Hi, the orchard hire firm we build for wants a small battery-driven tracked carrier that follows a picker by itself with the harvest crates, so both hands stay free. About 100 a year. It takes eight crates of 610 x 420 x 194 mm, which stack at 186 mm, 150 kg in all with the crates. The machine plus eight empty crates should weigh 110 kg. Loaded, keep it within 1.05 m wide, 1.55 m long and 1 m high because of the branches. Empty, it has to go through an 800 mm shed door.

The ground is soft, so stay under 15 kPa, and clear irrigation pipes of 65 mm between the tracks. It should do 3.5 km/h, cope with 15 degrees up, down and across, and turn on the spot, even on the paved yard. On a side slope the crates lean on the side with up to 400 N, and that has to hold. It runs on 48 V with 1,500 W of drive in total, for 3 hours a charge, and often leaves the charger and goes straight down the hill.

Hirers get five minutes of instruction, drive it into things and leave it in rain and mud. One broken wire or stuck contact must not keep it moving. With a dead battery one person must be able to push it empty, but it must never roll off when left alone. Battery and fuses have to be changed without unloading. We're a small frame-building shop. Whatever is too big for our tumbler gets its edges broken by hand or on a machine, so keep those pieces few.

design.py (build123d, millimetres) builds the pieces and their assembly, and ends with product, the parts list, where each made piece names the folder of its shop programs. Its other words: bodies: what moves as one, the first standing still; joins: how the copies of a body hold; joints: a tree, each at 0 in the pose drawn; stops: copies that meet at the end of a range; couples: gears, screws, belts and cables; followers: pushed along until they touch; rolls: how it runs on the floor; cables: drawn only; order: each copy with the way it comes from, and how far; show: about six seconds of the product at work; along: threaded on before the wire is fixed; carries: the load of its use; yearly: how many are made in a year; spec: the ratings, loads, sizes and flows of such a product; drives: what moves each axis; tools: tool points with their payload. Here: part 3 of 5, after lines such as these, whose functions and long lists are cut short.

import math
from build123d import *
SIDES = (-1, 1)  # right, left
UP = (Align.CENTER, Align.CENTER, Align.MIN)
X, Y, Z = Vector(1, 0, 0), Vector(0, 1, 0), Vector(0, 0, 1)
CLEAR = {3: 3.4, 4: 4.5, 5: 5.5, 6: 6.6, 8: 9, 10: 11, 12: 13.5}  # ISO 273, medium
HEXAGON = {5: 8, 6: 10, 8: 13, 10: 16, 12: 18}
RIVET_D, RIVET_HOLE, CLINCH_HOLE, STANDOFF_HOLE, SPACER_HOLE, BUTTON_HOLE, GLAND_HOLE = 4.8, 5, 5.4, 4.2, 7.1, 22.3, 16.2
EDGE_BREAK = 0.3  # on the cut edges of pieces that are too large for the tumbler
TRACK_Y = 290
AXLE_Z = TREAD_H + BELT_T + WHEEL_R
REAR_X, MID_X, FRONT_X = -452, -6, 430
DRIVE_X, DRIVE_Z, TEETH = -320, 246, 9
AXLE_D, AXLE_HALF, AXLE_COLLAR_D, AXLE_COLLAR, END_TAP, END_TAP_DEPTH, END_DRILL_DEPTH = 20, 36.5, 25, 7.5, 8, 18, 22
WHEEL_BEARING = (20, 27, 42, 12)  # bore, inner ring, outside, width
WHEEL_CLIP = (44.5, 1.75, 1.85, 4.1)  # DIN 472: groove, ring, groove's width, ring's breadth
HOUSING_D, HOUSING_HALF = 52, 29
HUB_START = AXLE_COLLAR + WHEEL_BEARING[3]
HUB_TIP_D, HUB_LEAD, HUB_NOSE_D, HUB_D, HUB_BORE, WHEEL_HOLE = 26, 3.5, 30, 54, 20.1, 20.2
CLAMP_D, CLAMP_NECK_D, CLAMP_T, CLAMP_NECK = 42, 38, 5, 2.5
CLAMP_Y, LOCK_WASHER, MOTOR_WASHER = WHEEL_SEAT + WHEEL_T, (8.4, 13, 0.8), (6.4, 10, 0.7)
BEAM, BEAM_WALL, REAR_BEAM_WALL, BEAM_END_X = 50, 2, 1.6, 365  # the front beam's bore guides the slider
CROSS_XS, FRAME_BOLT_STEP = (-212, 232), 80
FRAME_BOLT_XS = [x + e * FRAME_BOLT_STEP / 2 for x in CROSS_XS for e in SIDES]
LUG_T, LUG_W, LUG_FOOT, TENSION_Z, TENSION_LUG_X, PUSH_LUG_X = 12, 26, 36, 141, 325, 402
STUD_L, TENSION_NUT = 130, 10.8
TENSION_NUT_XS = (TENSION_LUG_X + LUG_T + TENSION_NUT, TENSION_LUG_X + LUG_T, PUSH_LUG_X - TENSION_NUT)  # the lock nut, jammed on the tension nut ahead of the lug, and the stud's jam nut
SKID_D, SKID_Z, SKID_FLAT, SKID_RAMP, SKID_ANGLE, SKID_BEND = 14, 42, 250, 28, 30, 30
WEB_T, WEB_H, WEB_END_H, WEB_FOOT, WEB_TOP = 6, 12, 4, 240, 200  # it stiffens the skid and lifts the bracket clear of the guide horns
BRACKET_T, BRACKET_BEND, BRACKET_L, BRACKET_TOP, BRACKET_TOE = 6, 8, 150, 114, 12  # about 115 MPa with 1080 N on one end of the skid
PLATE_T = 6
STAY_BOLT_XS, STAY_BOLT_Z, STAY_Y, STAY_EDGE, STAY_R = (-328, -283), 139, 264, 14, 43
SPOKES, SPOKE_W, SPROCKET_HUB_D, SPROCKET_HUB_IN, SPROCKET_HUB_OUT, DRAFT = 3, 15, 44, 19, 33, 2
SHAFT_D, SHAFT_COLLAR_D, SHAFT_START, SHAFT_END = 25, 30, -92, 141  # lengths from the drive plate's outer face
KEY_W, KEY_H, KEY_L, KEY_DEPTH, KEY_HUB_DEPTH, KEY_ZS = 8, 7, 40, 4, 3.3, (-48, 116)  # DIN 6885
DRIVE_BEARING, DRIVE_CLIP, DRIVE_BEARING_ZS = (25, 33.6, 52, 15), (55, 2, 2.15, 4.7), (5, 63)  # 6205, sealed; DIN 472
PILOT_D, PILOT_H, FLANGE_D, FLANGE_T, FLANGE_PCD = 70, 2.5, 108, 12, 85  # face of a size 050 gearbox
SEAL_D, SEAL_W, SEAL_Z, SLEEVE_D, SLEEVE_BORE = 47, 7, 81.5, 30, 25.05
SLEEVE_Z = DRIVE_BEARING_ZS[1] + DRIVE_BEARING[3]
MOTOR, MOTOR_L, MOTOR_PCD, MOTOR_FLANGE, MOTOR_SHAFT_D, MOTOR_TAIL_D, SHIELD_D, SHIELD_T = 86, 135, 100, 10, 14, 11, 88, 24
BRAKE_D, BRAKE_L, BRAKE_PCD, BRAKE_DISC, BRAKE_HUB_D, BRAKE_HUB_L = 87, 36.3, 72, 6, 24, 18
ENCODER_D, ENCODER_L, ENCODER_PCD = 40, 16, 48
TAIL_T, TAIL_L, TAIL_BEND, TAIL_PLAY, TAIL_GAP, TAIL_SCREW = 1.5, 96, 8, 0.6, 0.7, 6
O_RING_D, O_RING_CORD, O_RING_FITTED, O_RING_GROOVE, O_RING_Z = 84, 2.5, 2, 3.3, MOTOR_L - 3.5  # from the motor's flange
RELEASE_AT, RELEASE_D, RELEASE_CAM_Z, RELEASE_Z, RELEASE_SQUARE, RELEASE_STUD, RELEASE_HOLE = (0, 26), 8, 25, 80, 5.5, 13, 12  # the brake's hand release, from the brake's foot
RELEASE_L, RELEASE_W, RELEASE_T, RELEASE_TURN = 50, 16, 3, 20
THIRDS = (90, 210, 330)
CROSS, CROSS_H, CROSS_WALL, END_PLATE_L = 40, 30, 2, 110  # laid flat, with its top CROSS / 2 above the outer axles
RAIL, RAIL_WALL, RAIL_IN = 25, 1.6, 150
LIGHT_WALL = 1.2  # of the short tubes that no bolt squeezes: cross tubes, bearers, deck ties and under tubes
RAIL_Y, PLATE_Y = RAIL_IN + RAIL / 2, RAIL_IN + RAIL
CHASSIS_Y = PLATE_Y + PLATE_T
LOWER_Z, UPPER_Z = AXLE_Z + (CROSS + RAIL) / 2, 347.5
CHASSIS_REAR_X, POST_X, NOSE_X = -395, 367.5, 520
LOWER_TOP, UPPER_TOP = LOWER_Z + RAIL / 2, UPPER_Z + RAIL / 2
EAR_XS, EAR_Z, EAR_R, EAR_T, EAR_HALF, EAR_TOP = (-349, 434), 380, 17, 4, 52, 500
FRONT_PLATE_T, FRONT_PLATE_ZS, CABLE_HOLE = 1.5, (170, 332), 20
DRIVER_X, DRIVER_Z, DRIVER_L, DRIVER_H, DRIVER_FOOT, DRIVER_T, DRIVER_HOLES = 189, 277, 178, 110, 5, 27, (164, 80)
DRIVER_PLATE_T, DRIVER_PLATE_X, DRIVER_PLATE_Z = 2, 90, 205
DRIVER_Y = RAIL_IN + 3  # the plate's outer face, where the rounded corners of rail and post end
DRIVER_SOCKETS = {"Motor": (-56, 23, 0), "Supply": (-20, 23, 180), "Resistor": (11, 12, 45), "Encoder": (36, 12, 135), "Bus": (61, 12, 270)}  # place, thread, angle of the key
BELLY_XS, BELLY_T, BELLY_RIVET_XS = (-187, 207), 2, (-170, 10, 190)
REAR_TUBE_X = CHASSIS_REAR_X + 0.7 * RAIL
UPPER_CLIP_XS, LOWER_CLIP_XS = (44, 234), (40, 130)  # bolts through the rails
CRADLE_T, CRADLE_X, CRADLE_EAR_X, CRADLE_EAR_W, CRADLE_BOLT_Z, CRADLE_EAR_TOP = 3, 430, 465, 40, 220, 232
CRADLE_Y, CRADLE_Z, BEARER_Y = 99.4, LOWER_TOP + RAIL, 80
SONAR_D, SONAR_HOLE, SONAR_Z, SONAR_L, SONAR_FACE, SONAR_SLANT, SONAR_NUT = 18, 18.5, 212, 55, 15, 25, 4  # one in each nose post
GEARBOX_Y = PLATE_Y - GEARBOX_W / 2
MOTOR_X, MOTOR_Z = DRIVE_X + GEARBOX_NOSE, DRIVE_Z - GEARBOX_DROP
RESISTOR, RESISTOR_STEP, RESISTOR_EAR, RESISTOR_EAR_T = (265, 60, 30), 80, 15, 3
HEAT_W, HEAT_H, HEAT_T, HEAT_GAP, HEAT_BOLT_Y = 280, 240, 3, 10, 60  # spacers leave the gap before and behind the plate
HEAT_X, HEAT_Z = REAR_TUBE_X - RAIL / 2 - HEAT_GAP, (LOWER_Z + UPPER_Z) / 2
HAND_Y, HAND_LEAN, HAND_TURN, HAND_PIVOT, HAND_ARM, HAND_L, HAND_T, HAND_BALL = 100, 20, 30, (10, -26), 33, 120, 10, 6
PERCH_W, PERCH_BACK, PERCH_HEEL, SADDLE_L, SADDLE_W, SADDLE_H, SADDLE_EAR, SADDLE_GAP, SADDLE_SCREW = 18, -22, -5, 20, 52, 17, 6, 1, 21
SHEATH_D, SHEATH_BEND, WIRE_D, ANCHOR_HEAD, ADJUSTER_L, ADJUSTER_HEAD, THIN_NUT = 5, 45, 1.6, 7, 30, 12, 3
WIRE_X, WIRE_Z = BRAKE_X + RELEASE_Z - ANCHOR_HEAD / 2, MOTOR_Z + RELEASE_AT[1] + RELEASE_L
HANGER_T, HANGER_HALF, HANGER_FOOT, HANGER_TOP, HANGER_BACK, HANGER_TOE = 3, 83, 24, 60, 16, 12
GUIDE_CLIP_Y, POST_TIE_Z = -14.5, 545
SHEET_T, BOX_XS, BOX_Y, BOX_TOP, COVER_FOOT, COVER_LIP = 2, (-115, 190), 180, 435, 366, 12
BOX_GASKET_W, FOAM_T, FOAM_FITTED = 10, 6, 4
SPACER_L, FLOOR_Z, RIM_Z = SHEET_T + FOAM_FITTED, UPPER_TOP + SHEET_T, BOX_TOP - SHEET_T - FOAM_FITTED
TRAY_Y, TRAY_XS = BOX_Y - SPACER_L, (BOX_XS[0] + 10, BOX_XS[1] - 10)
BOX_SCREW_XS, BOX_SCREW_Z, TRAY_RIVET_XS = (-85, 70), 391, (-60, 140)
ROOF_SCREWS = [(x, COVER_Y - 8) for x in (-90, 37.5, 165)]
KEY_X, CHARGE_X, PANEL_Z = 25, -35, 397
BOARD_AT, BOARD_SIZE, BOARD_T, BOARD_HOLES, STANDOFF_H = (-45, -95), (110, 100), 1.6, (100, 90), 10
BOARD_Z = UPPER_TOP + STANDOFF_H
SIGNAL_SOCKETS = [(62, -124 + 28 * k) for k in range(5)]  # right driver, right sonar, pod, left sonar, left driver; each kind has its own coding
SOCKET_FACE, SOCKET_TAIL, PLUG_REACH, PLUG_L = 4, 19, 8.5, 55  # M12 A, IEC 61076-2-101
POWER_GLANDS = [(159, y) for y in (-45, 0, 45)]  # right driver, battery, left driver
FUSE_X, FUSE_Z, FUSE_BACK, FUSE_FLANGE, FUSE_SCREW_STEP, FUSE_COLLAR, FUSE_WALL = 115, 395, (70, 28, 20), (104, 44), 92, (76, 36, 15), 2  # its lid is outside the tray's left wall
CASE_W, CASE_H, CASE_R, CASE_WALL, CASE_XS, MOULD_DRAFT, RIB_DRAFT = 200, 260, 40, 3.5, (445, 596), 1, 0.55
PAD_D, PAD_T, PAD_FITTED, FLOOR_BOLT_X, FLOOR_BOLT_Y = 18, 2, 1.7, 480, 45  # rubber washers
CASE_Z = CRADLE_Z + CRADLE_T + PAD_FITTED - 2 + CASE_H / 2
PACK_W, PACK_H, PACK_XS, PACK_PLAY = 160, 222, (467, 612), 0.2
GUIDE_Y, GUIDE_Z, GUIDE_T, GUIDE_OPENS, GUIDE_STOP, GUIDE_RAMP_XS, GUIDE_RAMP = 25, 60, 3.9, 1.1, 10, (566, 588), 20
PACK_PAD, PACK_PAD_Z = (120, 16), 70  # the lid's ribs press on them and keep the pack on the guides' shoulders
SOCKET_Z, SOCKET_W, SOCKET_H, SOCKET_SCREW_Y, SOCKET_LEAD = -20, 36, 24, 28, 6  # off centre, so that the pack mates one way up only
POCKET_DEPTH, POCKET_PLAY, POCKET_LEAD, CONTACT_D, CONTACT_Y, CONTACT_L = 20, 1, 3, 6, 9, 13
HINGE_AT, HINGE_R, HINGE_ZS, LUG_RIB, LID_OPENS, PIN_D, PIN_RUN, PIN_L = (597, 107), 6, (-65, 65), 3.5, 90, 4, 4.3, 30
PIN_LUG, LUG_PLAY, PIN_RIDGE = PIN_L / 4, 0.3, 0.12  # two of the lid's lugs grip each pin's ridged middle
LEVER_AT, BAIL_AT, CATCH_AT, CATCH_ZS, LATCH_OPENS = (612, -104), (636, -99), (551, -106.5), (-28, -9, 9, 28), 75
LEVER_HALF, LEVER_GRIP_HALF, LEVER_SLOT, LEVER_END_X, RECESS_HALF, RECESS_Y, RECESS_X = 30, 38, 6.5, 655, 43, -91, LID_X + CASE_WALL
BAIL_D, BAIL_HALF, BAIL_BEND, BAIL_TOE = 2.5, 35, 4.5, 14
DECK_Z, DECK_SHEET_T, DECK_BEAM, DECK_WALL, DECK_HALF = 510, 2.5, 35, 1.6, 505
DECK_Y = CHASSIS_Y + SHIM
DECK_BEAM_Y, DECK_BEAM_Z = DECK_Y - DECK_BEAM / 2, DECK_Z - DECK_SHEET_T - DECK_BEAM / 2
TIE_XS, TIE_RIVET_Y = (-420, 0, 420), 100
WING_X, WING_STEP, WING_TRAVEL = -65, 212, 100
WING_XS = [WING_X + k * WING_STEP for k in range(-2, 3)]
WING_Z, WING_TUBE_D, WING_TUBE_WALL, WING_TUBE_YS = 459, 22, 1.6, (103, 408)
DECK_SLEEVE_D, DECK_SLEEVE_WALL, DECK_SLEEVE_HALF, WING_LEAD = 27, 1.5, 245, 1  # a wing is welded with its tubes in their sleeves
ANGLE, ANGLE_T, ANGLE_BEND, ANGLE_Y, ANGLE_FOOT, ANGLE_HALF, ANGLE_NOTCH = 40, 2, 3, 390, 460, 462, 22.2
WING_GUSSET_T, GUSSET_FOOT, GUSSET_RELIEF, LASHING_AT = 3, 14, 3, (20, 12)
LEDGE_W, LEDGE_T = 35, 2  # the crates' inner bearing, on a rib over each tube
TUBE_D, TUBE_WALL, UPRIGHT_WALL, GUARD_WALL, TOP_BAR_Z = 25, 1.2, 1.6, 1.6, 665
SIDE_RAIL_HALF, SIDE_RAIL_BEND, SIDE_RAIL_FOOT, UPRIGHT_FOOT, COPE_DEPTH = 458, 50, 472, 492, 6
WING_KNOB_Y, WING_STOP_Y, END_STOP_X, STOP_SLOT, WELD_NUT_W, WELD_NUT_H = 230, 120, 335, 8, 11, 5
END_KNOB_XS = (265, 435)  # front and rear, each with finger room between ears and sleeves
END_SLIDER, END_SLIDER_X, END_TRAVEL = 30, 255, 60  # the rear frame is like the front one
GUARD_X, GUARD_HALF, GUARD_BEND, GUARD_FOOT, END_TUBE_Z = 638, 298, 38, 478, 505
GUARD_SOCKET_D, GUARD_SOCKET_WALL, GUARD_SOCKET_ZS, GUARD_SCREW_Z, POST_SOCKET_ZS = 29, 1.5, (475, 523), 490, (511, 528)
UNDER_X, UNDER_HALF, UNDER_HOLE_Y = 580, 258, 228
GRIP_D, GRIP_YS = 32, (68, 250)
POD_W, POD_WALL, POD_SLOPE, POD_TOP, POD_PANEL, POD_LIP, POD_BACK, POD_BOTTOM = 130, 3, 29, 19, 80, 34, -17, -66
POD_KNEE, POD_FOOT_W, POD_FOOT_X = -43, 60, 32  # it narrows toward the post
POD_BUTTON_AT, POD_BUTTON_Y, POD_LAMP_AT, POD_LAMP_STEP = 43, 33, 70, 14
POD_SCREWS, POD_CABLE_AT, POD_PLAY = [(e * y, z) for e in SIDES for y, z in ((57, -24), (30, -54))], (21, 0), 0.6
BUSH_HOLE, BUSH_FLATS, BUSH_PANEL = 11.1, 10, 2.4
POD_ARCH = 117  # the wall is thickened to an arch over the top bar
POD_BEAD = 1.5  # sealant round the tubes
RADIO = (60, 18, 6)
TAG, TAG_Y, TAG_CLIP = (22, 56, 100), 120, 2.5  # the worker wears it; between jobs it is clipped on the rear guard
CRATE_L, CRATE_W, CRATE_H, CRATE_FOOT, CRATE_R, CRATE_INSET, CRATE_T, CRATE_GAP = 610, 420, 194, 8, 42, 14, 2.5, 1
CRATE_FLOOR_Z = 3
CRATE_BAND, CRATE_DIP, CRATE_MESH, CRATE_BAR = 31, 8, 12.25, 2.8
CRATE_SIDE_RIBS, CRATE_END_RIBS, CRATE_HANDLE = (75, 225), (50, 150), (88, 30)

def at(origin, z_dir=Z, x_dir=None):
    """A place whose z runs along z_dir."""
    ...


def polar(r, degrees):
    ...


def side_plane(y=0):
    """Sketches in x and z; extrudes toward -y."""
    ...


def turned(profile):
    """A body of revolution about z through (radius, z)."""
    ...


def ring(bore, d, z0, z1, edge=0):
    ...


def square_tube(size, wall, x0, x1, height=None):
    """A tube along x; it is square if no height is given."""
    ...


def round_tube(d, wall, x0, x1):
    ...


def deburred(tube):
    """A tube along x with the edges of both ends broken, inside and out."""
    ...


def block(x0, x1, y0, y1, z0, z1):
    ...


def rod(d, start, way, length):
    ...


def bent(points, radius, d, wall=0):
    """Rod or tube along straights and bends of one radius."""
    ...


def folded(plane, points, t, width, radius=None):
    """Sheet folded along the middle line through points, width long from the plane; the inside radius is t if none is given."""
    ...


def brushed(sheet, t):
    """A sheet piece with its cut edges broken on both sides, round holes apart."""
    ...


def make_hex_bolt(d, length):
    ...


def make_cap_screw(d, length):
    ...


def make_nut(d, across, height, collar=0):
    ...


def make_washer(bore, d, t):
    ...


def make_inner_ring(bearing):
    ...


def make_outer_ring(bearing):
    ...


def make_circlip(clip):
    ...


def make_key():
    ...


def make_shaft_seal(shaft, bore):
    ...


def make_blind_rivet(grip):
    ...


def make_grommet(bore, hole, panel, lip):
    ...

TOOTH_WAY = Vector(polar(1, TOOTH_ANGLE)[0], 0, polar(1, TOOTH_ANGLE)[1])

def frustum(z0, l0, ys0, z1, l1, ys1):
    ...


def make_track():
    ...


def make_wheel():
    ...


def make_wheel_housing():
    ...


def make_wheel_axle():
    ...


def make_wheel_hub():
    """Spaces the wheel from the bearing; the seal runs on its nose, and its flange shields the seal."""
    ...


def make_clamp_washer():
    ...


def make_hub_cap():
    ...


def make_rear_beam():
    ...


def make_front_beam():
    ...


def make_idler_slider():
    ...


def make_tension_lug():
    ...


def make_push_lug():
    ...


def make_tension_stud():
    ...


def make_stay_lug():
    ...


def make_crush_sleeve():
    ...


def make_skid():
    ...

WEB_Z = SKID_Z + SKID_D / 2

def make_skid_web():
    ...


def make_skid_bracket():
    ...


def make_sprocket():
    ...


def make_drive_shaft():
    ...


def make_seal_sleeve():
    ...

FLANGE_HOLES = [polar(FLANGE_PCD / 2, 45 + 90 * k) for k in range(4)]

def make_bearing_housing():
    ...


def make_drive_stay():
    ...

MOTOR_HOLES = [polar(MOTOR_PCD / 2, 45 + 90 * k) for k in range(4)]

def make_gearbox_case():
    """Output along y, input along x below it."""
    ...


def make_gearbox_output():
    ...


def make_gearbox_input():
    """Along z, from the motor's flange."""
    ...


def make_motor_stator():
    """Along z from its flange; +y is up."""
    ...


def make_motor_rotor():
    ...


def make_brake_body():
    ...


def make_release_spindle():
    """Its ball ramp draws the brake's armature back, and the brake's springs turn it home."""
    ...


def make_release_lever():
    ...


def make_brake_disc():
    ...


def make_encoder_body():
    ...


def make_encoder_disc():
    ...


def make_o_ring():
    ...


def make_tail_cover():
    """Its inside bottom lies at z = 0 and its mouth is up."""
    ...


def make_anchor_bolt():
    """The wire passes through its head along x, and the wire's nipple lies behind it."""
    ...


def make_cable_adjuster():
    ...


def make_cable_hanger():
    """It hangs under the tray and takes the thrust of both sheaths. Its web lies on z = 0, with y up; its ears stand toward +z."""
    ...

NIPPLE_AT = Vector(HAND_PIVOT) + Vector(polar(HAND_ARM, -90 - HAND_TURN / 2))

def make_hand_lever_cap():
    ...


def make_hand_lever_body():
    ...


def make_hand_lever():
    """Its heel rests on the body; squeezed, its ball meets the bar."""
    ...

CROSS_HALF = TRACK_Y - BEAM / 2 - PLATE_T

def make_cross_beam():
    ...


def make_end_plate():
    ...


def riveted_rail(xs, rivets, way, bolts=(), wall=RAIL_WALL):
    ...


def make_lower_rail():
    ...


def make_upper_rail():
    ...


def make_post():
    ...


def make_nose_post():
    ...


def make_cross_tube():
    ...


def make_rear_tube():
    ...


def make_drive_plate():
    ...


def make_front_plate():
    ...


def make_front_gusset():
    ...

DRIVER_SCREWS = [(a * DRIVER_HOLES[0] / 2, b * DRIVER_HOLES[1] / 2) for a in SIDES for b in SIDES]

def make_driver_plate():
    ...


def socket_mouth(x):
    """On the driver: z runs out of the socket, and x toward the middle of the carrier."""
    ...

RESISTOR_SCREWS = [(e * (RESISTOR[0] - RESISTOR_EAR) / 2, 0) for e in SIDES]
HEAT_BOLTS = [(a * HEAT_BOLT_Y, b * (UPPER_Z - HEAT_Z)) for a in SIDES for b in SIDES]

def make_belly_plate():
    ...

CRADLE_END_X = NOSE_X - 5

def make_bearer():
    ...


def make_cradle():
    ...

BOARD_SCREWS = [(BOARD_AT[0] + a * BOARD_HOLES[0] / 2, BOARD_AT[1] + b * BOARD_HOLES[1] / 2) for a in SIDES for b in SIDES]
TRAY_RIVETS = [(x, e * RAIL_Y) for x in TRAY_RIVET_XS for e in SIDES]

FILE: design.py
def make_latch_lever():
    (px, py), (bx, by) = LEVER_AT, BAIL_AT
    knee, tip = Vector(bx + 7, py - 3), Vector(LEVER_END_X + 4, RECESS_Y + 12)
    with BuildPart() as p:
        with BuildSketch():
            with Locations(LEVER_AT):
                Circle(5)
            Polygon((px, py - 5), knee, tip, tip + Vector(-4, 3), (bx + 7, RECESS_Y), (bx - 5, RECESS_Y), (px, py + 5), align=None)
        extrude(amount=LEVER_HALF, both=True)
        with BuildSketch():  # the grip is wider than the bail
            Polygon(knee, tip, tip + Vector(-4, 3), knee + Vector(-0.5, 8), align=None)
        extrude(amount=LEVER_GRIP_HALF, both=True)
        add([rod(3, (*tuple(knee + (tip - knee) * f)[:2], 5 - LEVER_HALF), Z, 2 * LEVER_HALF - 10) for f in (0.2, 0.45, 0.7)])  # finger ribs
        add(block(px - 6, px + LEVER_SLOT, py - 6, RECESS_Y, -PIN_LUG - LUG_PLAY, PIN_LUG + LUG_PLAY), mode=Mode.SUBTRACT)
        add(rod(PIN_RUN, (px - 0.1, py, -LEVER_HALF), Z, 2 * LEVER_HALF), mode=Mode.SUBTRACT)  # both pivots are set off by their play, so that the gasket keeps its squeeze
        add([rod(BAIL_D + 0.4, (bx + 0.15, by, e * (BAIL_HALF - BAIL_TOE - 0.2)), e * Z, BAIL_TOE) for e in SIDES], mode=Mode.SUBTRACT)  # blind seats for the bail's ends
    return p.part


BAIL_L = math.dist(BAIL_AT, CATCH_AT)
BAIL_CORNERS = [(0, 0, BAIL_HALF - BAIL_TOE), (0, 0, BAIL_HALF), (BAIL_L, 0, BAIL_HALF), (BAIL_L, 0, -BAIL_HALF), (0, 0, -BAIL_HALF), (0, 0, BAIL_TOE - BAIL_HALF)]


def make_bail():
    return bent(BAIL_CORNERS, BAIL_BEND, BAIL_D)


def make_battery():
    x0, x1 = PACK_XS
    with BuildPart() as p:
        with BuildSketch(Plane.YZ.offset(x0)):
            RectangleRounded(PACK_W, PACK_H, 15)
        extrude(amount=x1 - x0)
        chamfer(p.faces().filter_by(Axis.X).edges(), 2)
        for grow, depth, taper in ((POCKET_PLAY, POCKET_DEPTH, 0), (POCKET_PLAY + POCKET_LEAD, POCKET_LEAD, 45)):  # the socket's pocket and its lead-in
            with BuildSketch(Plane.YZ.offset(x0)), Locations((0, SOCKET_Z)):
                Rectangle(SOCKET_W + 2 * grow, SOCKET_H + 2 * grow)
            extrude(amount=depth, taper=taper, mode=Mode.SUBTRACT)
        add([rod(CONTACT_D, (x0 + POCKET_DEPTH, e * CONTACT_Y, SOCKET_Z), X, CONTACT_L) for e in SIDES], mode=Mode.SUBTRACT)
        add(bent([(x1 - 2, 0, -50), (x1 + 28, 0, -50), (x1 + 28, 0, 50), (x1 - 2, 0, 50)], 12, 12))  # handle
    return p.part


def make_pack_pad():
    with BuildPart() as p:
        with BuildSketch():
            RectangleRounded(*PACK_PAD, 3)
        extrude(amount=FOAM_T)
    return p.part


SOCKET_NOSE_X = PACK_XS[0] + POCKET_DEPTH - POCKET_PLAY


def make_battery_socket():
    x0 = CASE_XS[0]
    with BuildPart() as p:
        add(block(x0 - 14, SOCKET_NOSE_X - SOCKET_LEAD, -SOCKET_W / 2, SOCKET_W / 2, -SOCKET_H / 2, SOCKET_H / 2))
        extrude(p.faces().sort_by(Axis.X)[-1], amount=SOCKET_LEAD, taper=GUIDE_RAMP)
        with BuildSketch(Plane.YZ.offset(x0)):
            RectangleRounded(2 * SOCKET_SCREW_Y + 14, SOCKET_H + 10, 5)
            with GridLocations(2 * SOCKET_SCREW_Y, 0, 2, 1):
                Circle(2, mode=Mode.SUBTRACT)
        extrude(amount=-3)
    return p.part


def make_battery_contact():
    return ring(0, CONTACT_D, 0, CONTACT_L, 0.8)


# ---------------------------------------------------------------- deck
DECK_IN = DECK_Y - DECK_BEAM
DECK_BEAM_HOLES = [-END_KNOB_XS[1], -END_STOP_X, END_KNOB_XS[0], END_STOP_X]


def make_deck_beam():
    with BuildPart() as p:
        add(square_tube(DECK_BEAM, DECK_WALL, -DECK_HALF, DECK_HALF))
        add([rod(CLEAR[6], (x, 0, 0), -Z, DECK_BEAM) for x in DECK_BEAM_HOLES], mode=Mode.SUBTRACT)
    return p.part


def make_deck_tie():
    return riveted_rail((-DECK_IN, DECK_IN), [e * TIE_RIVET_Y for e in SIDES], Z, wall=LIGHT_WALL)


def make_deck_sleeve():
    return deburred(round_tube(DECK_SLEEVE_D, DECK_SLEEVE_WALL, -DECK_SLEEVE_HALF, DECK_SLEEVE_HALF))


CLAMP_SLEEVE_HOLES = [(e * x, way) for x, way in ((WING_KNOB_Y, 1), (WING_STOP_Y, -1)) for e in SIDES]


def make_clamp_sleeve():
    sleeve = make_deck_sleeve()
    with BuildPart() as p:
        add(sleeve)
        add([rod(CLEAR[6], (x, 0, 0), way * Z, DECK_SLEEVE_D) for x, way in CLAMP_SLEEVE_HOLES], mode=Mode.SUBTRACT)
    return p.part


def make_deck_ear():
    with BuildPart() as p:
        with BuildSketch() as s:
            Polygon((-EAR_HALF, EAR_TOP), (-EAR_HALF, EAR_TOP - 35), (-EAR_R + 2, EAR_Z - 5), (EAR_R - 2, EAR_Z - 5), (EAR_HALF, EAR_TOP - 35), (EAR_HALF, EAR_TOP), align=None)
            fillet(s.vertices().group_by(Axis.Y)[-1], 5)
            with Locations((0, EAR_Z)):
                Circle(EAR_R + 1)
                Circle(CLEAR[10] / 2, mode=Mode.SUBTRACT)
        extrude(amount=EAR_T)
    return p.part


DECK_RIVETS = [(x, e * TIE_RIVET_Y) for x in TIE_XS for e in SIDES]


def make_deck_sheet():
    with BuildPart() as p:
        with BuildSketch():
            RectangleRounded(2 * DECK_HALF, 2 * DECK_Y, 10)
            with Locations(*DECK_RIVETS):
                Circle(RIVET_HOLE / 2, mode=Mode.SUBTRACT)
        extrude(amount=DECK_SHEET_T)
    return p.part


WING_STEPS = [x - WING_X for x in WING_XS]


def make_wing_angle():
    """Its web straddles the five tubes."""
    y, z = ANGLE_Y + ANGLE_T / 2, DECK_Z - ANGLE_T / 2
    with BuildPart() as p:
        add(folded(Plane.YZ.offset(-ANGLE_HALF), [(y, ANGLE_FOOT), (y, z), (ANGLE_Y + ANGLE, z)], ANGLE_T, 2 * ANGLE_HALF, ANGLE_BEND))
        add([rod(ANGLE_NOTCH, (x, ANGLE_Y, WING_Z), Y, ANGLE_T) for x in WING_STEPS], mode=Mode.SUBTRACT)
    return brushed(p.part, ANGLE_T)


def wing_ledge_blank():
    with BuildPart() as p:
        with BuildSketch(), Locations((0, ANGLE_Y - LEDGE_W)):
            Rectangle(2 * ANGLE_HALF, LEDGE_W + 1, align=(Align.CENTER, Align.MIN))
        extrude(amount=LEDGE_T)
    return p.part


def make_wing_ledge():
    """Its outer lower edge lies on the angle's bend; the others are broken."""
    with BuildPart() as p:
        add(wing_ledge_blank())
        chamfer(p.edges().filter_by(Plane.XY).filter_by(lambda edge: edge.center().Y < ANGLE_Y or edge.center().Z > LEDGE_T / 2), EDGE_BREAK)
    return p.part


def make_wing_tube():
    with BuildPart() as p:
        add(round_tube(WING_TUBE_D, WING_TUBE_WALL, *WING_TUBE_YS))
        chamfer(p.faces().sort_by(Axis.X)[0].outer_wire().edges(), WING_LEAD)
    return p.part


def stop_slot(screw, travel):
    """Centres of a slot whose ends meet an M6 screw."""
    play = (STOP_SLOT - 6) / 2
    return screw + play, screw + travel - play


def slotted(tube, xs):
    with BuildPart() as p:
        add(tube)
        with BuildSketch():
            with Locations((sum(xs) / 2, 0)):
                SlotCenterToCenter(xs[1] - xs[0], STOP_SLOT)
        extrude(amount=-DECK_BEAM, mode=Mode.SUBTRACT)
    return p.part


def make_stop_tube():
    return slotted(make_wing_tube(), stop_slot(WING_STOP_Y, WING_TRAVEL))


GUSSET, GUSSET_TOP, WING_CROWN = ANGLE - ANGLE_T, DECK_Z - ANGLE_T, WING_Z + WING_TUBE_D / 2
GUSSET_HEAD = [(GUSSET, GUSSET_TOP), (GUSSET_RELIEF, GUSSET_TOP), (0, GUSSET_TOP - GUSSET_RELIEF)]  # from the web's outer face; the relief clears the bend


def make_wing_gusset():
    with BuildPart() as p:
        with BuildSketch():
            Polygon(*GUSSET_HEAD, (0, WING_CROWN), (GUSSET_FOOT, WING_CROWN), (GUSSET, GUSSET_TOP - 6), align=None)
        extrude(amount=WING_GUSSET_T)
    return p.part


def make_wing_rib():
    with BuildPart() as p:
        with BuildSketch(), Locations((ANGLE_Y - LEDGE_W, WING_CROWN)):
            Rectangle(LEDGE_W, DECK_Z - LEDGE_T - WING_CROWN, align=Align.MIN)
        extrude(amount=WING_GUSSET_T)
    return p.part


def make_wing_end():
    with BuildPart() as p:
        with BuildSketch():
            Polygon(*GUSSET_HEAD, (0, ANGLE_FOOT), (GUSSET, ANGLE_FOOT), align=None)
            with Locations((LASHING_AT[0], ANGLE_FOOT + LASHING_AT[1])):
                Circle(CLEAR[6] / 2, mode=Mode.SUBTRACT)  # its bolt takes a lashing eye
        extrude(amount=WING_GUSSET_T)
    return p.part


def make_wing_brace():
    """Leads the rail's moment from the wing end's foot into the end tube"""
    tube, end, edge = WING_STEPS[-1] + WING_TUBE_D / 2, SIDE_RAIL_HALF + WING_GUSSET_T / 2, ANGLE_Y + ANGLE
    with BuildPart() as p:
        with BuildSketch():
            Polygon((tube, ANGLE_Y - 15), (end, ANGLE_Y), (end, edge), (end - 6, edge), (tube, WING_TUBE_YS[1]), align=None)
        extrude(amount=WING_GUSSET_T)
    return p.part


def hoop(half, foot, bend, wall):
    drop = foot - TOP_BAR_Z
    return [(-half, 0, drop), (-half, 0, 0), (half, 0, 0), (half, 0, drop)], bend, TUBE_D, wall


SIDE_RAIL = hoop(SIDE_RAIL_HALF, SIDE_RAIL_FOOT, SIDE_RAIL_BEND, TUBE_WALL)
GUARD = hoop(GUARD_HALF, GUARD_FOOT, GUARD_BEND, GUARD_WALL)


def make_side_rail():
    return bent(*SIDE_RAIL)


def make_guard():
    return bent(*GUARD)


def coped_tube(d, wall, xs, copes):
    """A round tube along x, notched along y for the rounds (x, diameter) that it meets."""
    with BuildPart() as p:
        add(round_tube(d, wall, *xs))
        add([rod(size, (x, -d, 0), Y, 2 * d) for x, size in copes], mode=Mode.SUBTRACT)
    return p.part


COPED_TOP = TOP_BAR_Z - TUBE_D / 2 + COPE_DEPTH
UPRIGHT = (TUBE_D, UPRIGHT_WALL, (UPRIGHT_FOOT, COPED_TOP), [(TOP_BAR_Z, TUBE_D)])
GUARD_POST = (TUBE_D, TUBE_WALL, (END_TUBE_Z + TUBE_D / 2, COPED_TOP), [(TOP_BAR_Z, TUBE_D)])
END_TUBE = (TUBE_D, TUBE_WALL, [e * (GUARD_HALF - GUARD_SOCKET_D / 2 + COPE_DEPTH) for e in SIDES], [(e * GUARD_HALF, GUARD_SOCKET_D) for e in SIDES])
POST_SOCKET = (GUARD_SOCKET_D, GUARD_SOCKET_WALL, POST_SOCKET_ZS, [(END_TUBE_Z, TUBE_D)])


def make_rail_upright():
    return coped_tube(*UPRIGHT)


def make_guard_post():
    return coped_tube(*GUARD_POST)


def make_end_tube():
    return coped_tube(*END_TUBE)


def make_post_socket():
    return coped_tube(*POST_SOCKET)


def make_guard_socket():
    with BuildPart() as p:
        add(round_tube(GUARD_SOCKET_D, GUARD_SOCKET_WALL, *GUARD_SOCKET_ZS))
        add(rod(CLEAR[6], (GUARD_SCREW_Z, 0, 0), Z, GUARD_SOCKET_D), mode=Mode.SUBTRACT)
    return p.part


def make_under_tube():
    with BuildPart() as p:
        add(round_tube(WING_TUBE_D, LIGHT_WALL, -UNDER_HALF, UNDER_HALF))
        add([rod(CLEAR[6], (e * UNDER_HOLE_Y, 0, 0), Z, WING_TUBE_D) for e in SIDES], mode=Mode.SUBTRACT)  # for lashing hooks
    return deburred(p.part)


def make_end_slider():
    with BuildPart() as p:
        add(slotted(square_tube(END_SLIDER, DECK_WALL, END_SLIDER_X, GUARD_X), stop_slot(END_STOP_X, END_TRAVEL)))
        add(rod(TUBE_D, (GUARD_X, -END_SLIDER, END_TUBE_Z - DECK_BEAM_Z), Y, 2 * END_SLIDER), mode=Mode.SUBTRACT)
    return p.part


def make_grip():
    return ring(TUBE_D, GRIP_D, 0, GRIP_YS[1] - GRIP_YS[0], 1)

# ---------------------------------------------------------------- button pod
POD_ALONG = Vector(polar(1, -POD_SLOPE)[0], 0, polar(1, -POD_SLOPE)[1])
POD_OUT = POD_ALONG.cross(Y)


def on_panel(along, y=0, out=0):
    return Vector(0, y, POD_TOP) + POD_ALONG * along + POD_OUT * out


def pod_body(inset):
    corners = [Vector(POD_BACK, 0, POD_TOP), on_panel(0), on_panel(POD_PANEL), on_panel(POD_PANEL, 0, -POD_LIP), Vector(POD_FOOT_X, 0, POD_BOTTOM), Vector(POD_BACK, 0, POD_BOTTOM)]
    with BuildPart() as p:
        with BuildSketch(side_plane()):
            Polygon(*[(c.X, c.Z) for c in corners[::-1]], align=None)
            if inset:
                offset(amount=-inset, kind=Kind.INTERSECTION)
        extrude(amount=POD_W, both=True)
        with BuildSketch(Plane.YZ):
            side = [(POD_FOOT_W / 2, POD_BOTTOM), (POD_W / 2, POD_KNEE), (POD_W / 2, 2 * POD_TOP)]
            Polygon(*side, *[(-y, z) for y, z in side[::-1]], align=None)
            if inset:
                offset(amount=-inset, kind=Kind.INTERSECTION)
        extrude(amount=POD_W, both=True, mode=Mode.INTERSECT)
        if not inset:
            fillet(p.edges(), 2.5)
    return p.part


def pod_half(way):
    """The half in front of the guard's tubes (1) or behind them (-1); the two clamp the top bar and the post."""
    with BuildPart() as p:
        add(pod_body(0))
        add(pod_body(POD_WALL), mode=Mode.SUBTRACT)
        add([rod(9, (POD_BACK + 1, y, z), X, 16 - POD_BACK) for y, z in POD_SCREWS])
        add([block(POD_BACK + 1, 17, y, math.copysign(POD_W / 2 - 1, y), z - 1.5, z + 1.5) for y, z in POD_SCREWS])
        add(block(POD_BACK + 1, TUBE_D / 2 + POD_WALL, -POD_ARCH / 2, POD_ARCH / 2, 0, POD_TOP - 1))
        add(rod(TUBE_D + POD_PLAY, (0, -POD_ARCH / 2, 0), Y, POD_ARCH), mode=Mode.SUBTRACT)
        if way < 0:  # a rib takes each screw's pull to the top bar
            add([block(POD_BACK + 1, 0, y - POD_WALL / 2, y + POD_WALL / 2, z, POD_TOP - 1) for y, z in POD_SCREWS])
        add(pod_body(0), mode=Mode.INTERSECT)
        add([rod(TUBE_D, (0, -POD_W, 0), Y, 2 * POD_W), rod(TUBE_D, (0, 0, 0), -Z, POD_W)], mode=Mode.SUBTRACT)
        add(block(way * POD_PLAY / 2, -way * POD_W, -POD_W, POD_W, -POD_W, POD_W), mode=Mode.SUBTRACT)
    return p.part


def make_pod_shell():
    with BuildPart() as p:
        add(pod_half(1))
        add([rod(BUTTON_HOLE, on_panel(POD_BUTTON_AT, e * POD_BUTTON_Y, 1), -POD_OUT, POD_WALL + 2) for e in SIDES], mode=Mode.SUBTRACT)
        add([rod(5.1, on_panel(POD_LAMP_AT, k * POD_LAMP_STEP, 1), -POD_OUT, POD_WALL + 2) for k in (-1, 0, 1)], mode=Mode.SUBTRACT)
        add([rod(2.8, (0, y, z), X, 14) for y, z in POD_SCREWS], mode=Mode.SUBTRACT)
        with BuildSketch(Plane.XY.offset(POD_BOTTOM)), Locations(POD_CABLE_AT):
            Circle(BUSH_HOLE / 2)
            Rectangle(BUSH_FLATS, BUSH_HOLE, mode=Mode.INTERSECT)
        extrude(amount=POD_WALL, mode=Mode.SUBTRACT)
        add(rod(BUSH_HOLE + 2, (*POD_CABLE_AT, POD_BOTTOM + BUSH_PANEL), Z, POD_WALL), mode=Mode.SUBTRACT)
    return p.part


def make_pod_back():
    with BuildPart() as p:
        add(pod_half(-1))
        add([rod(4, (POD_BACK, y, z), X, -POD_BACK) for y, z in POD_SCREWS], mode=Mode.SUBTRACT)
        add([rod(7, (POD_BACK, y, z), X, 4) for y, z in POD_SCREWS], mode=Mode.SUBTRACT)
    return p.part


def make_pod_seal():
    """Sealant in the seam between the halves, and a bead round each tube where it passes the wall."""
    with BuildPart() as beads:
        add([rod(TUBE_D + 2 * POD_BEAD, (0, e * (POD_W / 2 - POD_WALL), 0), -e * Y, POD_BEAD) for e in SIDES])
        add(rod(TUBE_D + 2 * POD_BEAD, (0, 0, POD_BOTTOM + POD_WALL), Z, POD_BEAD))
        add(pod_body(POD_WALL), mode=Mode.INTERSECT)
    with BuildPart() as p:
        add(pod_body(0))
        add(pod_body(POD_WALL), mode=Mode.SUBTRACT)
        Box(POD_PLAY, 2 * POD_W, 2 * POD_W, mode=Mode.INTERSECT)
        add(beads.part)
        add([rod(TUBE_D, (0, -POD_W, 0), Y, 2 * POD_W), rod(TUBE_D, (0, 0, 0), -Z, POD_W)], mode=Mode.SUBTRACT)
    return p.part


def make_cable_bush():
    r, neck = BUSH_HOLE / 2, -BUSH_PANEL - 0.1
    with BuildPart() as p:
        add(turned([(3, -9), (r - 0.9, -9), (r + 0.5, neck), (r - 0.1, neck), (r - 0.1, 0), (r + 1.5, 0), (r + 1.5, 5.2), (r + 0.7, 6), (3, 6)]))
        for e in SIDES:
            add([block(-BUSH_HOLE, BUSH_HOLE, e * (BUSH_FLATS / 2 + grow), e * BUSH_HOLE, *zs) for grow, zs in ((-0.1, (-9, 0)), (1.2, (0, 6)))], mode=Mode.SUBTRACT)
    return p.part


def make_button_body():
    return turned([(0, -13), (11, -13), (11, 0), (14.75, 0), (14.75, 8), (13.75, 9), (9.1, 9), (9.1, -2), (0, -2)])


def make_button_head():
    with BuildPart() as p:
        add(ring(0, 39, 14, 26))
        fillet(p.edges().sort_by(Axis.Z)[-1], 8)
        fillet(p.edges().sort_by(Axis.Z)[0], 1.5)
        add(ring(0, 18, 3, 14))
    return p.part


def make_lamp():
    with BuildPart() as p:
        add(ring(0, 5, 0, 8.6))
        fillet(p.edges().sort_by(Axis.Z)[-1], 2.4)
        add([ring(0, 5.8, 0, 1), block(-1.5, 1.5, -0.25, 0.25, -4, 0)])
    return p.part


def make_radio():
    with BuildPart() as p:
        Box(*RADIO, align=UP)
    return p.part


def make_tag():
    """Its clip lies round a bar along y."""
    (thick, wide, long), r = TAG, TUBE_D / 2
    with BuildPart() as p:
        with BuildSketch(Plane.YZ.offset(r)), Locations((0, r - long / 2)):
            RectangleRounded(wide, long, 8)
        extrude(amount=thick)
        add([rod(14, (r + thick, 0, -20), X, 8), rod(20, (r + thick, 0, -55), X, 4)])  # thumb stick and stop key
        with BuildSketch(side_plane()):
            Circle(r + TAG_CLIP)
            Rectangle(TUBE_D + 2 * TAG_CLIP, TUBE_D, align=(Align.CENTER, Align.MAX))
            Circle(r, mode=Mode.SUBTRACT)
            Rectangle(TUBE_D, TUBE_D, align=(Align.CENTER, Align.MAX), mode=Mode.SUBTRACT)
        extrude(amount=wide / 4, both=True)
    return p.part


# ---------------------------------------------------------------- harvest crate
def crate_prism(inset, z0, z1):
    with BuildPart() as p:
        with BuildSketch(Plane.XY.offset(z0)):
            RectangleRounded(CRATE_L - 2 * inset, CRATE_W - 2 * inset, CRATE_R - inset)
        extrude(amount=z1 - z0)
    return p.part


def lattice(middle, top, columns, rows):
    """Outlines of a panel's diamond openings; those at its border are halves."""
    reach, holes = CRATE_MESH - CRATE_BAR, []
    u0, u1, v0 = middle - columns * CRATE_MESH / 2, middle + columns * CRATE_MESH / 2, top - rows * CRATE_MESH
    for i in range(columns + 1):
        for j in range(i % 2, rows + 1, 2):
            u, v = u0 + i * CRATE_MESH, top - j * CRATE_MESH
            corners = [(a, b) for a, b in ((u - reach, v), (u, v - reach), (u + reach, v), (u, v + reach)) if u0 - 0.1 < a < u1 + 0.1 and v0 - 0.1 < b < top + 0.1]
            if len(corners) > 2:
                holes.append(corners)
    return holes


def make_crate():
    t, x, y, wall = CRATE_T, CRATE_L / 2, CRATE_W / 2, CRATE_INSET + 1
    band, sill = CRATE_H - CRATE_BAND, CRATE_FOOT + 21
    (inner, post), (middle, corner) = CRATE_SIDE_RIBS, CRATE_END_RIBS
    box = lambda u, v, w, h: [(u - w / 2, v), (u - w / 2, v - h), (u + w / 2, v - h), (u + w / 2, v)]
    side_holes = [h for k in (-1, 0, 1) for h in lattice(k * 2 * inner, band - 5, 11, 10)] + [box((k + 0.5) * inner, band + 15, inner - 14, 10) for k in range(-3, 3)]
    end_holes = [h for e in SIDES for h in lattice(e * (middle + corner) / 2, band - 3, 7, 11)] + [box(0, band - 2, *CRATE_HANDLE)]
    with BuildPart() as p:
        add([crate_prism(CRATE_INSET, CRATE_FOOT, CRATE_H), crate_prism(CRATE_INSET + t + 1, 0, CRATE_FOOT)])
        add([crate_prism(0, z - t, z) for z in (CRATE_H, band, CRATE_FOOT + t)])
        add([block(-post, post, e * wall - e * y, -e * y, CRATE_H - CRATE_DIP - t, CRATE_H - CRATE_DIP) for e in SIDES])
        add([block(-post, post, e * (y - wall), e * (y - CRATE_INSET + 4), sill, sill + t) for e in SIDES])
        for a in SIDES:
            for b in SIDES:  # upright ribs: those on the ends and beside the corners run the full height, the long sides' inner ones taper
                add([block(a * post, a * (post + t), b * (y - wall), b * (y - 1), CRATE_FOOT, CRATE_H),
                     *[block(a * (x - wall), a * (x - 1), b * (v - t / 2), b * (v + t / 2), CRATE_FOOT, CRATE_H) for v in CRATE_END_RIBS],
                     *[block(a * u - t / 2, a * u + t / 2, b * (y - wall), b * (y - 1), band - 1, CRATE_H - CRATE_DIP) for u in (inner, 2 * inner)],
                     frustum(sill, t, sorted((b * (y - wall), b * (y - CRATE_INSET + 2))), band - 1, t, sorted((b * (y - wall), b * (y - 1)))).moved(Pos(a * inner, 0)),
                     *[at((a * (x - CRATE_R), b * (y - CRATE_R), 0), Z, (a, b, 0)) * block(CRATE_R - wall, CRATE_R - 1, -t / 2, t / 2, *zs) for zs in ((band - 1, CRATE_H - 1), (CRATE_FOOT + 1, sill + 8))]])
        add([block(-t / 2, t / 2, e * (y - wall), e * (y - 1), band - 1, CRATE_H - CRATE_DIP) for e in SIDES])
        add([crate_prism(CRATE_INSET + t, CRATE_FOOT + t, CRATE_H), *[crate_prism(CRATE_INSET + 2 * t + 1, *zs) for zs in ((0, CRATE_FLOOR_Z), (CRATE_FLOOR_Z + t, CRATE_H))]], mode=Mode.SUBTRACT)
        add(block(-post, post, -y, y, CRATE_H - CRATE_DIP, CRATE_H), mode=Mode.SUBTRACT)
        add([block(-post, post, e * y, e * (y - CRATE_INSET), CRATE_FOOT, CRATE_FOOT + t) for e in SIDES], mode=Mode.SUBTRACT)
        add([Solid.extrude(Face(Wire.make_polygon([(u, -y, v) for u, v in h])), Y * CRATE_W) for h in side_holes], mode=Mode.SUBTRACT)
        add([Solid.extrude(Face(Wire.make_polygon([(-x, u, v) for u, v in h])), X * CRATE_L) for h in end_holes], mode=Mode.SUBTRACT)
        with GridLocations(90, 40, 6, 8):  # drain slots
            Box(70, 12, 2 * CRATE_FOOT, mode=Mode.SUBTRACT)
    return p.part


# ---------------------------------------------------------------- places
STATIONS = [(x, s * TRACK_Y, AXLE_Z) for s in SIDES for x in (REAR_X, MID_X, FRONT_X)]
WHEEL_PLACES = [at(c, e * Y) for c in STATIONS for e in SIDES]
TRACKS = [Pos(0, s * TRACK_Y, AXLE_Z) for s in SIDES]
SHAFTS = [at((DRIVE_X, s * CHASSIS_Y, DRIVE_Z), s * Y, TOOTH_WAY) for s in SIDES]
HOUSINGS = [at((DRIVE_X, s * CHASSIS_Y, DRIVE_Z), s * Y) for s in SIDES]
MOTORS = [at((MOTOR_X, s * GEARBOX_Y, MOTOR_Z), X, Y) for s in SIDES]
HOUSING_SCREWS = [h * Pos(*c, FLANGE_T) for h in HOUSINGS for c in FLANGE_HOLES]
MOTOR_SCREWS = [m * Pos(*c, MOTOR_FLANGE) for m in MOTORS for c in MOTOR_HOLES]
BRAKES = [m * Pos(0, 0, MOTOR_L) for m in MOTORS]
TAILS = [m * Pos(0, 0, MOTOR_L - SHIELD_T + TAIL_L) * Rot(0, 180, 0) for m in MOTORS]
RELEASES = [b * Pos(*RELEASE_AT) for b in BRAKES]
DRIVERS = [at((DRIVER_X, s * DRIVER_Y, DRIVER_Z), s * Y, -s * X) for s in SIDES]
DRIVER_BOLTS = [d * Pos(*c) for d in DRIVERS for c in DRIVER_SCREWS]
BELLY_Z = LOWER_Z - RAIL / 2
ELBOWS = {name: [d * socket_mouth(x) for d in DRIVERS] for name, (x, _, _) in DRIVER_SOCKETS.items()}
HEAT = at((HEAT_X - HEAT_T, 0, HEAT_Z), -X, -Y)
RESISTORS = [HEAT * Pos(0, -s * RESISTOR_STEP / 2) for s in SIDES]
RESISTOR_BOLTS = [r * Pos(*c) for r in RESISTORS for c in RESISTOR_SCREWS]
HOOD_BOLTS = [HEAT * Pos(*c) for c in HEAT_BOLTS]
ANCHORS = [r * Pos(0, RELEASE_L, RELEASE_Z) for r in RELEASES]
ADJUSTERS = [at((WIRE_X, s * (HANGER_HALF - HANGER_T), WIRE_Z), -s * Y) for s in SIDES]
HAND = at((-GUARD_X, -HAND_Y, TOP_BAR_Z), Z, -Y) * Rot(-HAND_LEAN, 0, 0)
SHEATH_START = (HAND * Pos(PERCH_BACK + 8, 0, NIPPLE_AT.Y)).position
FUSES = at((FUSE_X, TRAY_Y, FUSE_Z), Y)
FUSE_BOLTS = [FUSES * Pos(e * FUSE_SCREW_STEP / 2, 0) for e in SIDES]
CLIPS = [at((x, s * RAIL_IN, z), -s * Y, way) for s in SIDES for xs, z, way in ((UPPER_CLIP_XS, UPPER_Z, Z), (LOWER_CLIP_XS, LOWER_Z, -Z)) for x in xs]
CLIPS += [at((REAR_TUBE_X, GUIDE_CLIP_Y, UPPER_TOP), Z, -Y)]
SONARS = [at((NOSE_X + RAIL, s * RAIL_Y, SONAR_Z), X, -s * Z) for s in SIDES]
WINGS = [at((WING_X, 0, 0), Z, s * X) for s in SIDES]
LASHINGS = [w * at((e * SIDE_RAIL_HALF, ANGLE_Y + ANGLE_T + LASHING_AT[0], ANGLE_FOOT + LASHING_AT[1]), e * X) for w in WINGS for e in SIDES]
ENDS = [at((0, 0, 0), Z, e * X) for e in (1, -1)]  # front, rear
CASE, SOCKET_PLACE, POD = Pos(0, 0, CASE_Z), Pos(0, 0, CASE_Z + SOCKET_Z), Pos(GUARD_X, 0, TOP_BAR_Z)
BUTTONS = [POD * at(on_panel(POD_BUTTON_AT, e * POD_BUTTON_Y), POD_OUT, POD_ALONG) for e in SIDES]  # start, stop
KEY_PLACE, CHARGE_PLACE = at((KEY_X, TRAY_Y, PANEL_Z), Y), at((CHARGE_X, TRAY_Y - SHEET_T, PANEL_Z), Y)
SOCKETS_M12, GLANDS_M16 = [at((*c, UPPER_TOP), -Z) for c in SIGNAL_SOCKETS], [t * at((0, 0, -TAIL_T), -Z) for t in TAILS]
GLANDS_M20 = [at((*c, UPPER_TOP), -Z) for c in POWER_GLANDS]
WING_KNOBS = [at((WING_XS[-1], s * WING_KNOB_Y, WING_Z), X) for s in SIDES]
WING_STOPS = [at((WING_XS[-1], s * WING_STOP_Y, WING_Z), -X) for s in SIDES]
END_KNOBS, END_STOPS = ([end * at((x, s * DECK_BEAM_Y, DECK_BEAM_Z), -Z) for end, x in zip(ENDS, xs) for s in SIDES] for xs in (END_KNOB_XS, (END_STOP_X, END_STOP_X)))
GUARD_CLAMPS = [end * at((GUARD_X, s * GUARD_HALF, GUARD_SCREW_Z), -X) for end in ENDS for s in SIDES]
CASE_BOLTS = [*[at((CRADLE_EAR_X, s * CRADLE_Y, CRADLE_BOLT_Z), s * Y) for s in SIDES], *[at((FLOOR_BOLT_X, s * FLOOR_BOLT_Y, CRADLE_Z + CRADLE_T), -Z) for s in SIDES]]
CASE_NUT = 2 * PAD_FITTED + CASE_WALL
COVER_SCREWS = [*[at((x, -BOX_Y, BOX_SCREW_Z), -Y) for x in BOX_SCREW_XS], *[Pos(*c, BOX_TOP) for c in ROOF_SCREWS]]
FRAME_BOLTS = [at((x, s * TRACK_Y, AXLE_Z), s * Y) for s in SIDES for x in FRAME_BOLT_XS]
STAY_BOLTS = [at((x, s * STAY_Y, STAY_BOLT_Z), s * Y) for s in SIDES for x in STAY_BOLT_XS]
EAR_BOLTS = [at((x, s * PLATE_Y, EAR_Z), s * Y) for s in SIDES for x in EAR_XS]


def upright(s, y, t):
    """For a plate of thickness t, drawn in x and z, whose inner face lies y from the middle on side s."""
    return at((0, s * (y + t / 2) + t / 2, 0), -Y, X)


def out(places, z, flip=False):
    return [place * Pos(0, 0, z) * Rot(180 * flip, 0, 0) for place in places]


def copies(shape, places):
    return [place * shape for place in places]


PLUGS_M12 = out(SOCKETS_M12, SOCKET_FACE - PLUG_REACH)
CLAMPS = [*out(WHEEL_PLACES, CLAMP_Y), *out(SHAFTS, TRACK_Y - CHASSIS_Y + SPROCKET_HUB_OUT)]  # on the wheels, then on the sprockets


if __name__ == "__main__":
    assembly = Compound(children=[
        *copies(make_cross_beam(), [at((x, 0, AXLE_Z + (CROSS - CROSS_H) / 2), Z, Y) for x in CROSS_XS]),  # Cross beam
        *copies(make_end_plate(), [at((x, s * CROSS_HALF, AXLE_Z), s * Y) for s in SIDES for x in CROSS_XS]),  # End plate
        *copies(make_lower_rail(), [Pos(0, s * RAIL_Y, LOWER_Z) for s in SIDES]),  # Lower rail
        *copies(make_upper_rail(), [Pos(0, s * RAIL_Y, UPPER_Z) for s in SIDES]),  # Upper rail
        *copies(make_post(), [at((POST_X, s * RAIL_Y, 0), Y, Z) for s in SIDES]),  # Post
        *copies(make_nose_post(), [at((NOSE_X + RAIL / 2, s * RAIL_Y, 0), X, Z) for s in SIDES]),  # Nose post
        *copies(make_cross_tube(), [at((x, 0, z), Z, Y) for x, z in ((POST_X, LOWER_Z), (CRADLE_END_X - RAIL / 2, LOWER_Z), (POST_X, UPPER_Z))]),  # Cross tube
        *copies(make_rear_tube(), [at((REAR_TUBE_X, 0, z), Z, Y) for z in (LOWER_Z, UPPER_Z)]),  # Rear tube
        *copies(make_drive_plate(), [upright(s, PLATE_Y, PLATE_T) for s in SIDES]),  # Drive plate
        *copies(make_front_gusset(), [upright(s, PLATE_Y, PLATE_T) for s in SIDES]),  # Front gusset
        *copies(make_driver_plate(), [upright(s, DRIVER_Y - DRIVER_PLATE_T, DRIVER_PLATE_T) for s in SIDES]),  # Driver plate
        *copies(make_bearer(), [Pos(0, s * BEARER_Y, CRADLE_Z - RAIL / 2) for s in SIDES]),  # Bearer
        make_cradle(),  # Cradle-1
        at((POST_X + RAIL / 2, 0, 0), X, Y) * make_front_plate(),  # Front plate-1
        SOCKET_PLACE * at((POST_X + RAIL / 2, 0, 0), X) * make_grommet(12, CABLE_HOLE, FRONT_PLATE_T, 3),  # Grommet-1
        Pos(0, 0, BELLY_Z - BELLY_T) * make_belly_plate(),  # Belly plate-1
        *copies(make_blind_rivet(SHEET_T + RAIL_WALL), [*[at((x, s * RAIL_Y, BELLY_Z - BELLY_T), -Z) for s in SIDES for x in BELLY_RIVET_XS], *[Pos(*c, FLOOR_Z) for c in TRAY_RIVETS]]),  # Rivet

        *copies(make_rear_beam(), TRACKS),  # Rear beam
        *copies(make_front_beam(), TRACKS),  # Front beam
        *copies(make_idler_slider(), TRACKS),  # Idler slider
        *copies(make_wheel_housing(), [at(c, Y) for c in STATIONS]),  # Wheel housing
        *copies(make_tension_lug(), [at((TENSION_LUG_X, s * TRACK_Y, TENSION_Z), X, Y) for s in SIDES]),  # Tension lug
        *copies(make_push_lug(), [at((PUSH_LUG_X, s * TRACK_Y, TENSION_Z), X, Y) for s in SIDES]),  # Push lug
        *copies(make_stay_lug(), [upright(s, STAY_Y + PLATE_T, PLATE_T) for s in SIDES]),  # Stay lug
        *copies(make_tension_stud(), [at((PUSH_LUG_X + LUG_T, s * TRACK_Y, TENSION_Z), X) for s in SIDES]),  # Tension stud
        *copies(make_nut(12, HEXAGON[12], TENSION_NUT), [at((x, s * TRACK_Y, TENSION_Z), X) for s in SIDES for x in TENSION_NUT_XS]),  # Nut M12
        *copies(make_wheel_axle(), [at(c, Y) for c in STATIONS]),  # Wheel axle
        *copies(make_inner_ring(WHEEL_BEARING), out(WHEEL_PLACES, AXLE_COLLAR)),  # Wheel bearing inner
        *copies(make_outer_ring(WHEEL_BEARING), out(WHEEL_PLACES, AXLE_COLLAR)),  # Wheel bearing outer
        *copies(make_circlip(WHEEL_CLIP), out(WHEEL_PLACES, HUB_START + 0.1)),  # Wheel circlip
        *copies(make_shaft_seal(HUB_NOSE_D, WHEEL_BEARING[2]), out(WHEEL_PLACES, HOUSING_HALF, True)),  # Wheel seal
        *copies(make_wheel_hub(), WHEEL_PLACES),  # Wheel hub
        *copies(make_wheel(), WHEEL_PLACES),  # Wheel
        *copies(make_clamp_washer(), CLAMPS),  # Clamp washer
        *copies(make_washer(*LOCK_WASHER), [*out(CLAMPS, CLAMP_T), *HOUSING_SCREWS]),  # Lock washer
        *copies(make_hex_bolt(END_TAP, 20), out(CLAMPS, CLAMP_T + LOCK_WASHER[2])),  # Axle bolt
        *copies(make_hub_cap(), out(WHEEL_PLACES, CLAMP_Y)),  # Hub cap
        *copies(make_skid(), [Pos(x, s * TRACK_Y, SKID_Z) for s in SIDES for x in CROSS_XS]),  # Skid
        *copies(make_skid_web(), [at((x, s * TRACK_Y + WEB_T / 2, WEB_Z), -Y, X) for s in SIDES for x in CROSS_XS]),  # Skid web
        *copies(make_skid_bracket(), [at((x, s * TRACK_Y, 0), Z, s * X) for s in SIDES for x in CROSS_XS]),  # Skid bracket
        *copies(make_crush_sleeve(), FRAME_BOLTS),  # Crush sleeve
        *copies(make_hex_bolt(10, 80), out(FRAME_BOLTS, -BEAM / 2 - PLATE_T, True)),  # Frame bolt
        *copies(make_washer(10.5, 20, 2), [*out(FRAME_BOLTS, BEAM / 2 + BRACKET_T), *out(EAR_BOLTS, PLATE_T)]),  # Washer M10
        *copies(make_nut(10, HEXAGON[10], 8.4, 3), [*out(FRAME_BOLTS, BEAM / 2 + BRACKET_T + 2), *out(EAR_BOLTS, 0, True)]),  # Lock nut M10
        *copies(make_track(), [Pos(0, s * TRACK_Y, 0) for s in SIDES]),  # Track

        *copies(make_bearing_housing(), HOUSINGS),  # Bearing housing
        *copies(make_cap_screw(8, 30), out(HOUSING_SCREWS, LOCK_WASHER[2])),  # Housing screw
        *copies(make_drive_shaft(), SHAFTS),  # Drive shaft
        *copies(make_inner_ring(DRIVE_BEARING), [h * Pos(0, 0, z) for h in HOUSINGS for z in DRIVE_BEARING_ZS]),  # Drive bearing inner
        *copies(make_outer_ring(DRIVE_BEARING), [h * Pos(0, 0, z) for h in HOUSINGS for z in DRIVE_BEARING_ZS]),  # Drive bearing outer
        *copies(make_circlip(DRIVE_CLIP), out(HOUSINGS, DRIVE_BEARING_ZS[0] - DRIVE_CLIP[2])),  # Drive circlip
        *copies(make_shaft_seal(SLEEVE_D, SEAL_D), out(HOUSINGS, SEAL_Z + SEAL_W, True)),  # Shaft seal
        *copies(make_seal_sleeve(), out(HOUSINGS, SLEEVE_Z)),  # Seal sleeve
        *copies(make_key(), [h * at((SHAFT_D / 2 - KEY_DEPTH, 0, z), X, Z) for h in SHAFTS for z in KEY_ZS]),  # Key
        *copies(make_sprocket(), out(SHAFTS, TRACK_Y - CHASSIS_Y)),  # Sprocket
        *copies(make_drive_stay(), [upright(s, STAY_Y, PLATE_T) for s in SIDES]),  # Drive stay
        *copies(make_hex_bolt(8, 25), out(STAY_BOLTS, 2 * PLATE_T)),  # Stay bolt
        *copies(make_nut(8, HEXAGON[8], 6.8, 2.4), out(STAY_BOLTS, 0, True)),  # Lock nut M8
        *copies(make_gearbox_case(), [Pos(DRIVE_X, s * GEARBOX_Y, DRIVE_Z) for s in SIDES]),  # Gearbox case
        *copies(make_gearbox_output(), out(SHAFTS, GEARBOX_Y - CHASSIS_Y)),  # Gearbox output
        *copies(make_gearbox_input(), MOTORS),  # Gearbox input
        *copies(make_motor_stator(), MOTORS),  # Motor stator
        *copies(make_motor_rotor(), MOTORS),  # Motor rotor
        *copies(make_washer(*MOTOR_WASHER), MOTOR_SCREWS),  # Motor washer
        *copies(make_cap_screw(6, 20), out(MOTOR_SCREWS, MOTOR_WASHER[2])),  # Motor screw
        *copies(make_brake_body(), BRAKES),  # Brake body
        *copies(make_brake_disc(), BRAKES),  # Brake disc
        *copies(make_release_spindle(), RELEASES),  # Release spindle
        *copies(make_release_lever(), out(RELEASES, RELEASE_Z)),  # Release lever
        *copies(make_anchor_bolt(), out(ANCHORS, 0, True)),  # Anchor bolt
        at((WIRE_X + HANGER_BACK + HANGER_T, 0, WIRE_Z), -X, -Y) * make_cable_hanger(),  # Cable hanger-1
        *copies(make_cable_adjuster(), out(ADJUSTERS, ADJUSTER_L / 2)),  # Cable adjuster
        *copies(make_nut(6, HEXAGON[6], THIN_NUT), [*ADJUSTERS, *out(ADJUSTERS, -HANGER_T, True)]),  # Adjuster nut
        HAND * make_hand_lever_body(),  # Hand lever body-1
        HAND * make_hand_lever_cap(),  # Hand lever cap-1
        HAND * make_hand_lever(),  # Hand lever-1
        *copies(make_cap_screw(4, 45), [b * Pos(*polar(BRAKE_PCD / 2, a), BRAKE_L) for b in BRAKES for a in THIRDS]),  # Brake screw
        *copies(make_encoder_body(), out(BRAKES, BRAKE_L)),  # Encoder body
        *copies(make_encoder_disc(), out(BRAKES, BRAKE_L)),  # Encoder disc

        *copies(make_cap_screw(3, 6), [*[b * Pos(e * ENCODER_PCD / 2, 0, BRAKE_L + 2) for b in BRAKES for e in SIDES], *[Pos(*c, BOARD_Z + BOARD_T) for c in BOARD_SCREWS]]),  # Screw M3
        *copies(make_o_ring(), out(MOTORS, O_RING_Z)),  # O-ring
        *copies(make_tail_cover(), TAILS),  # Tail cover
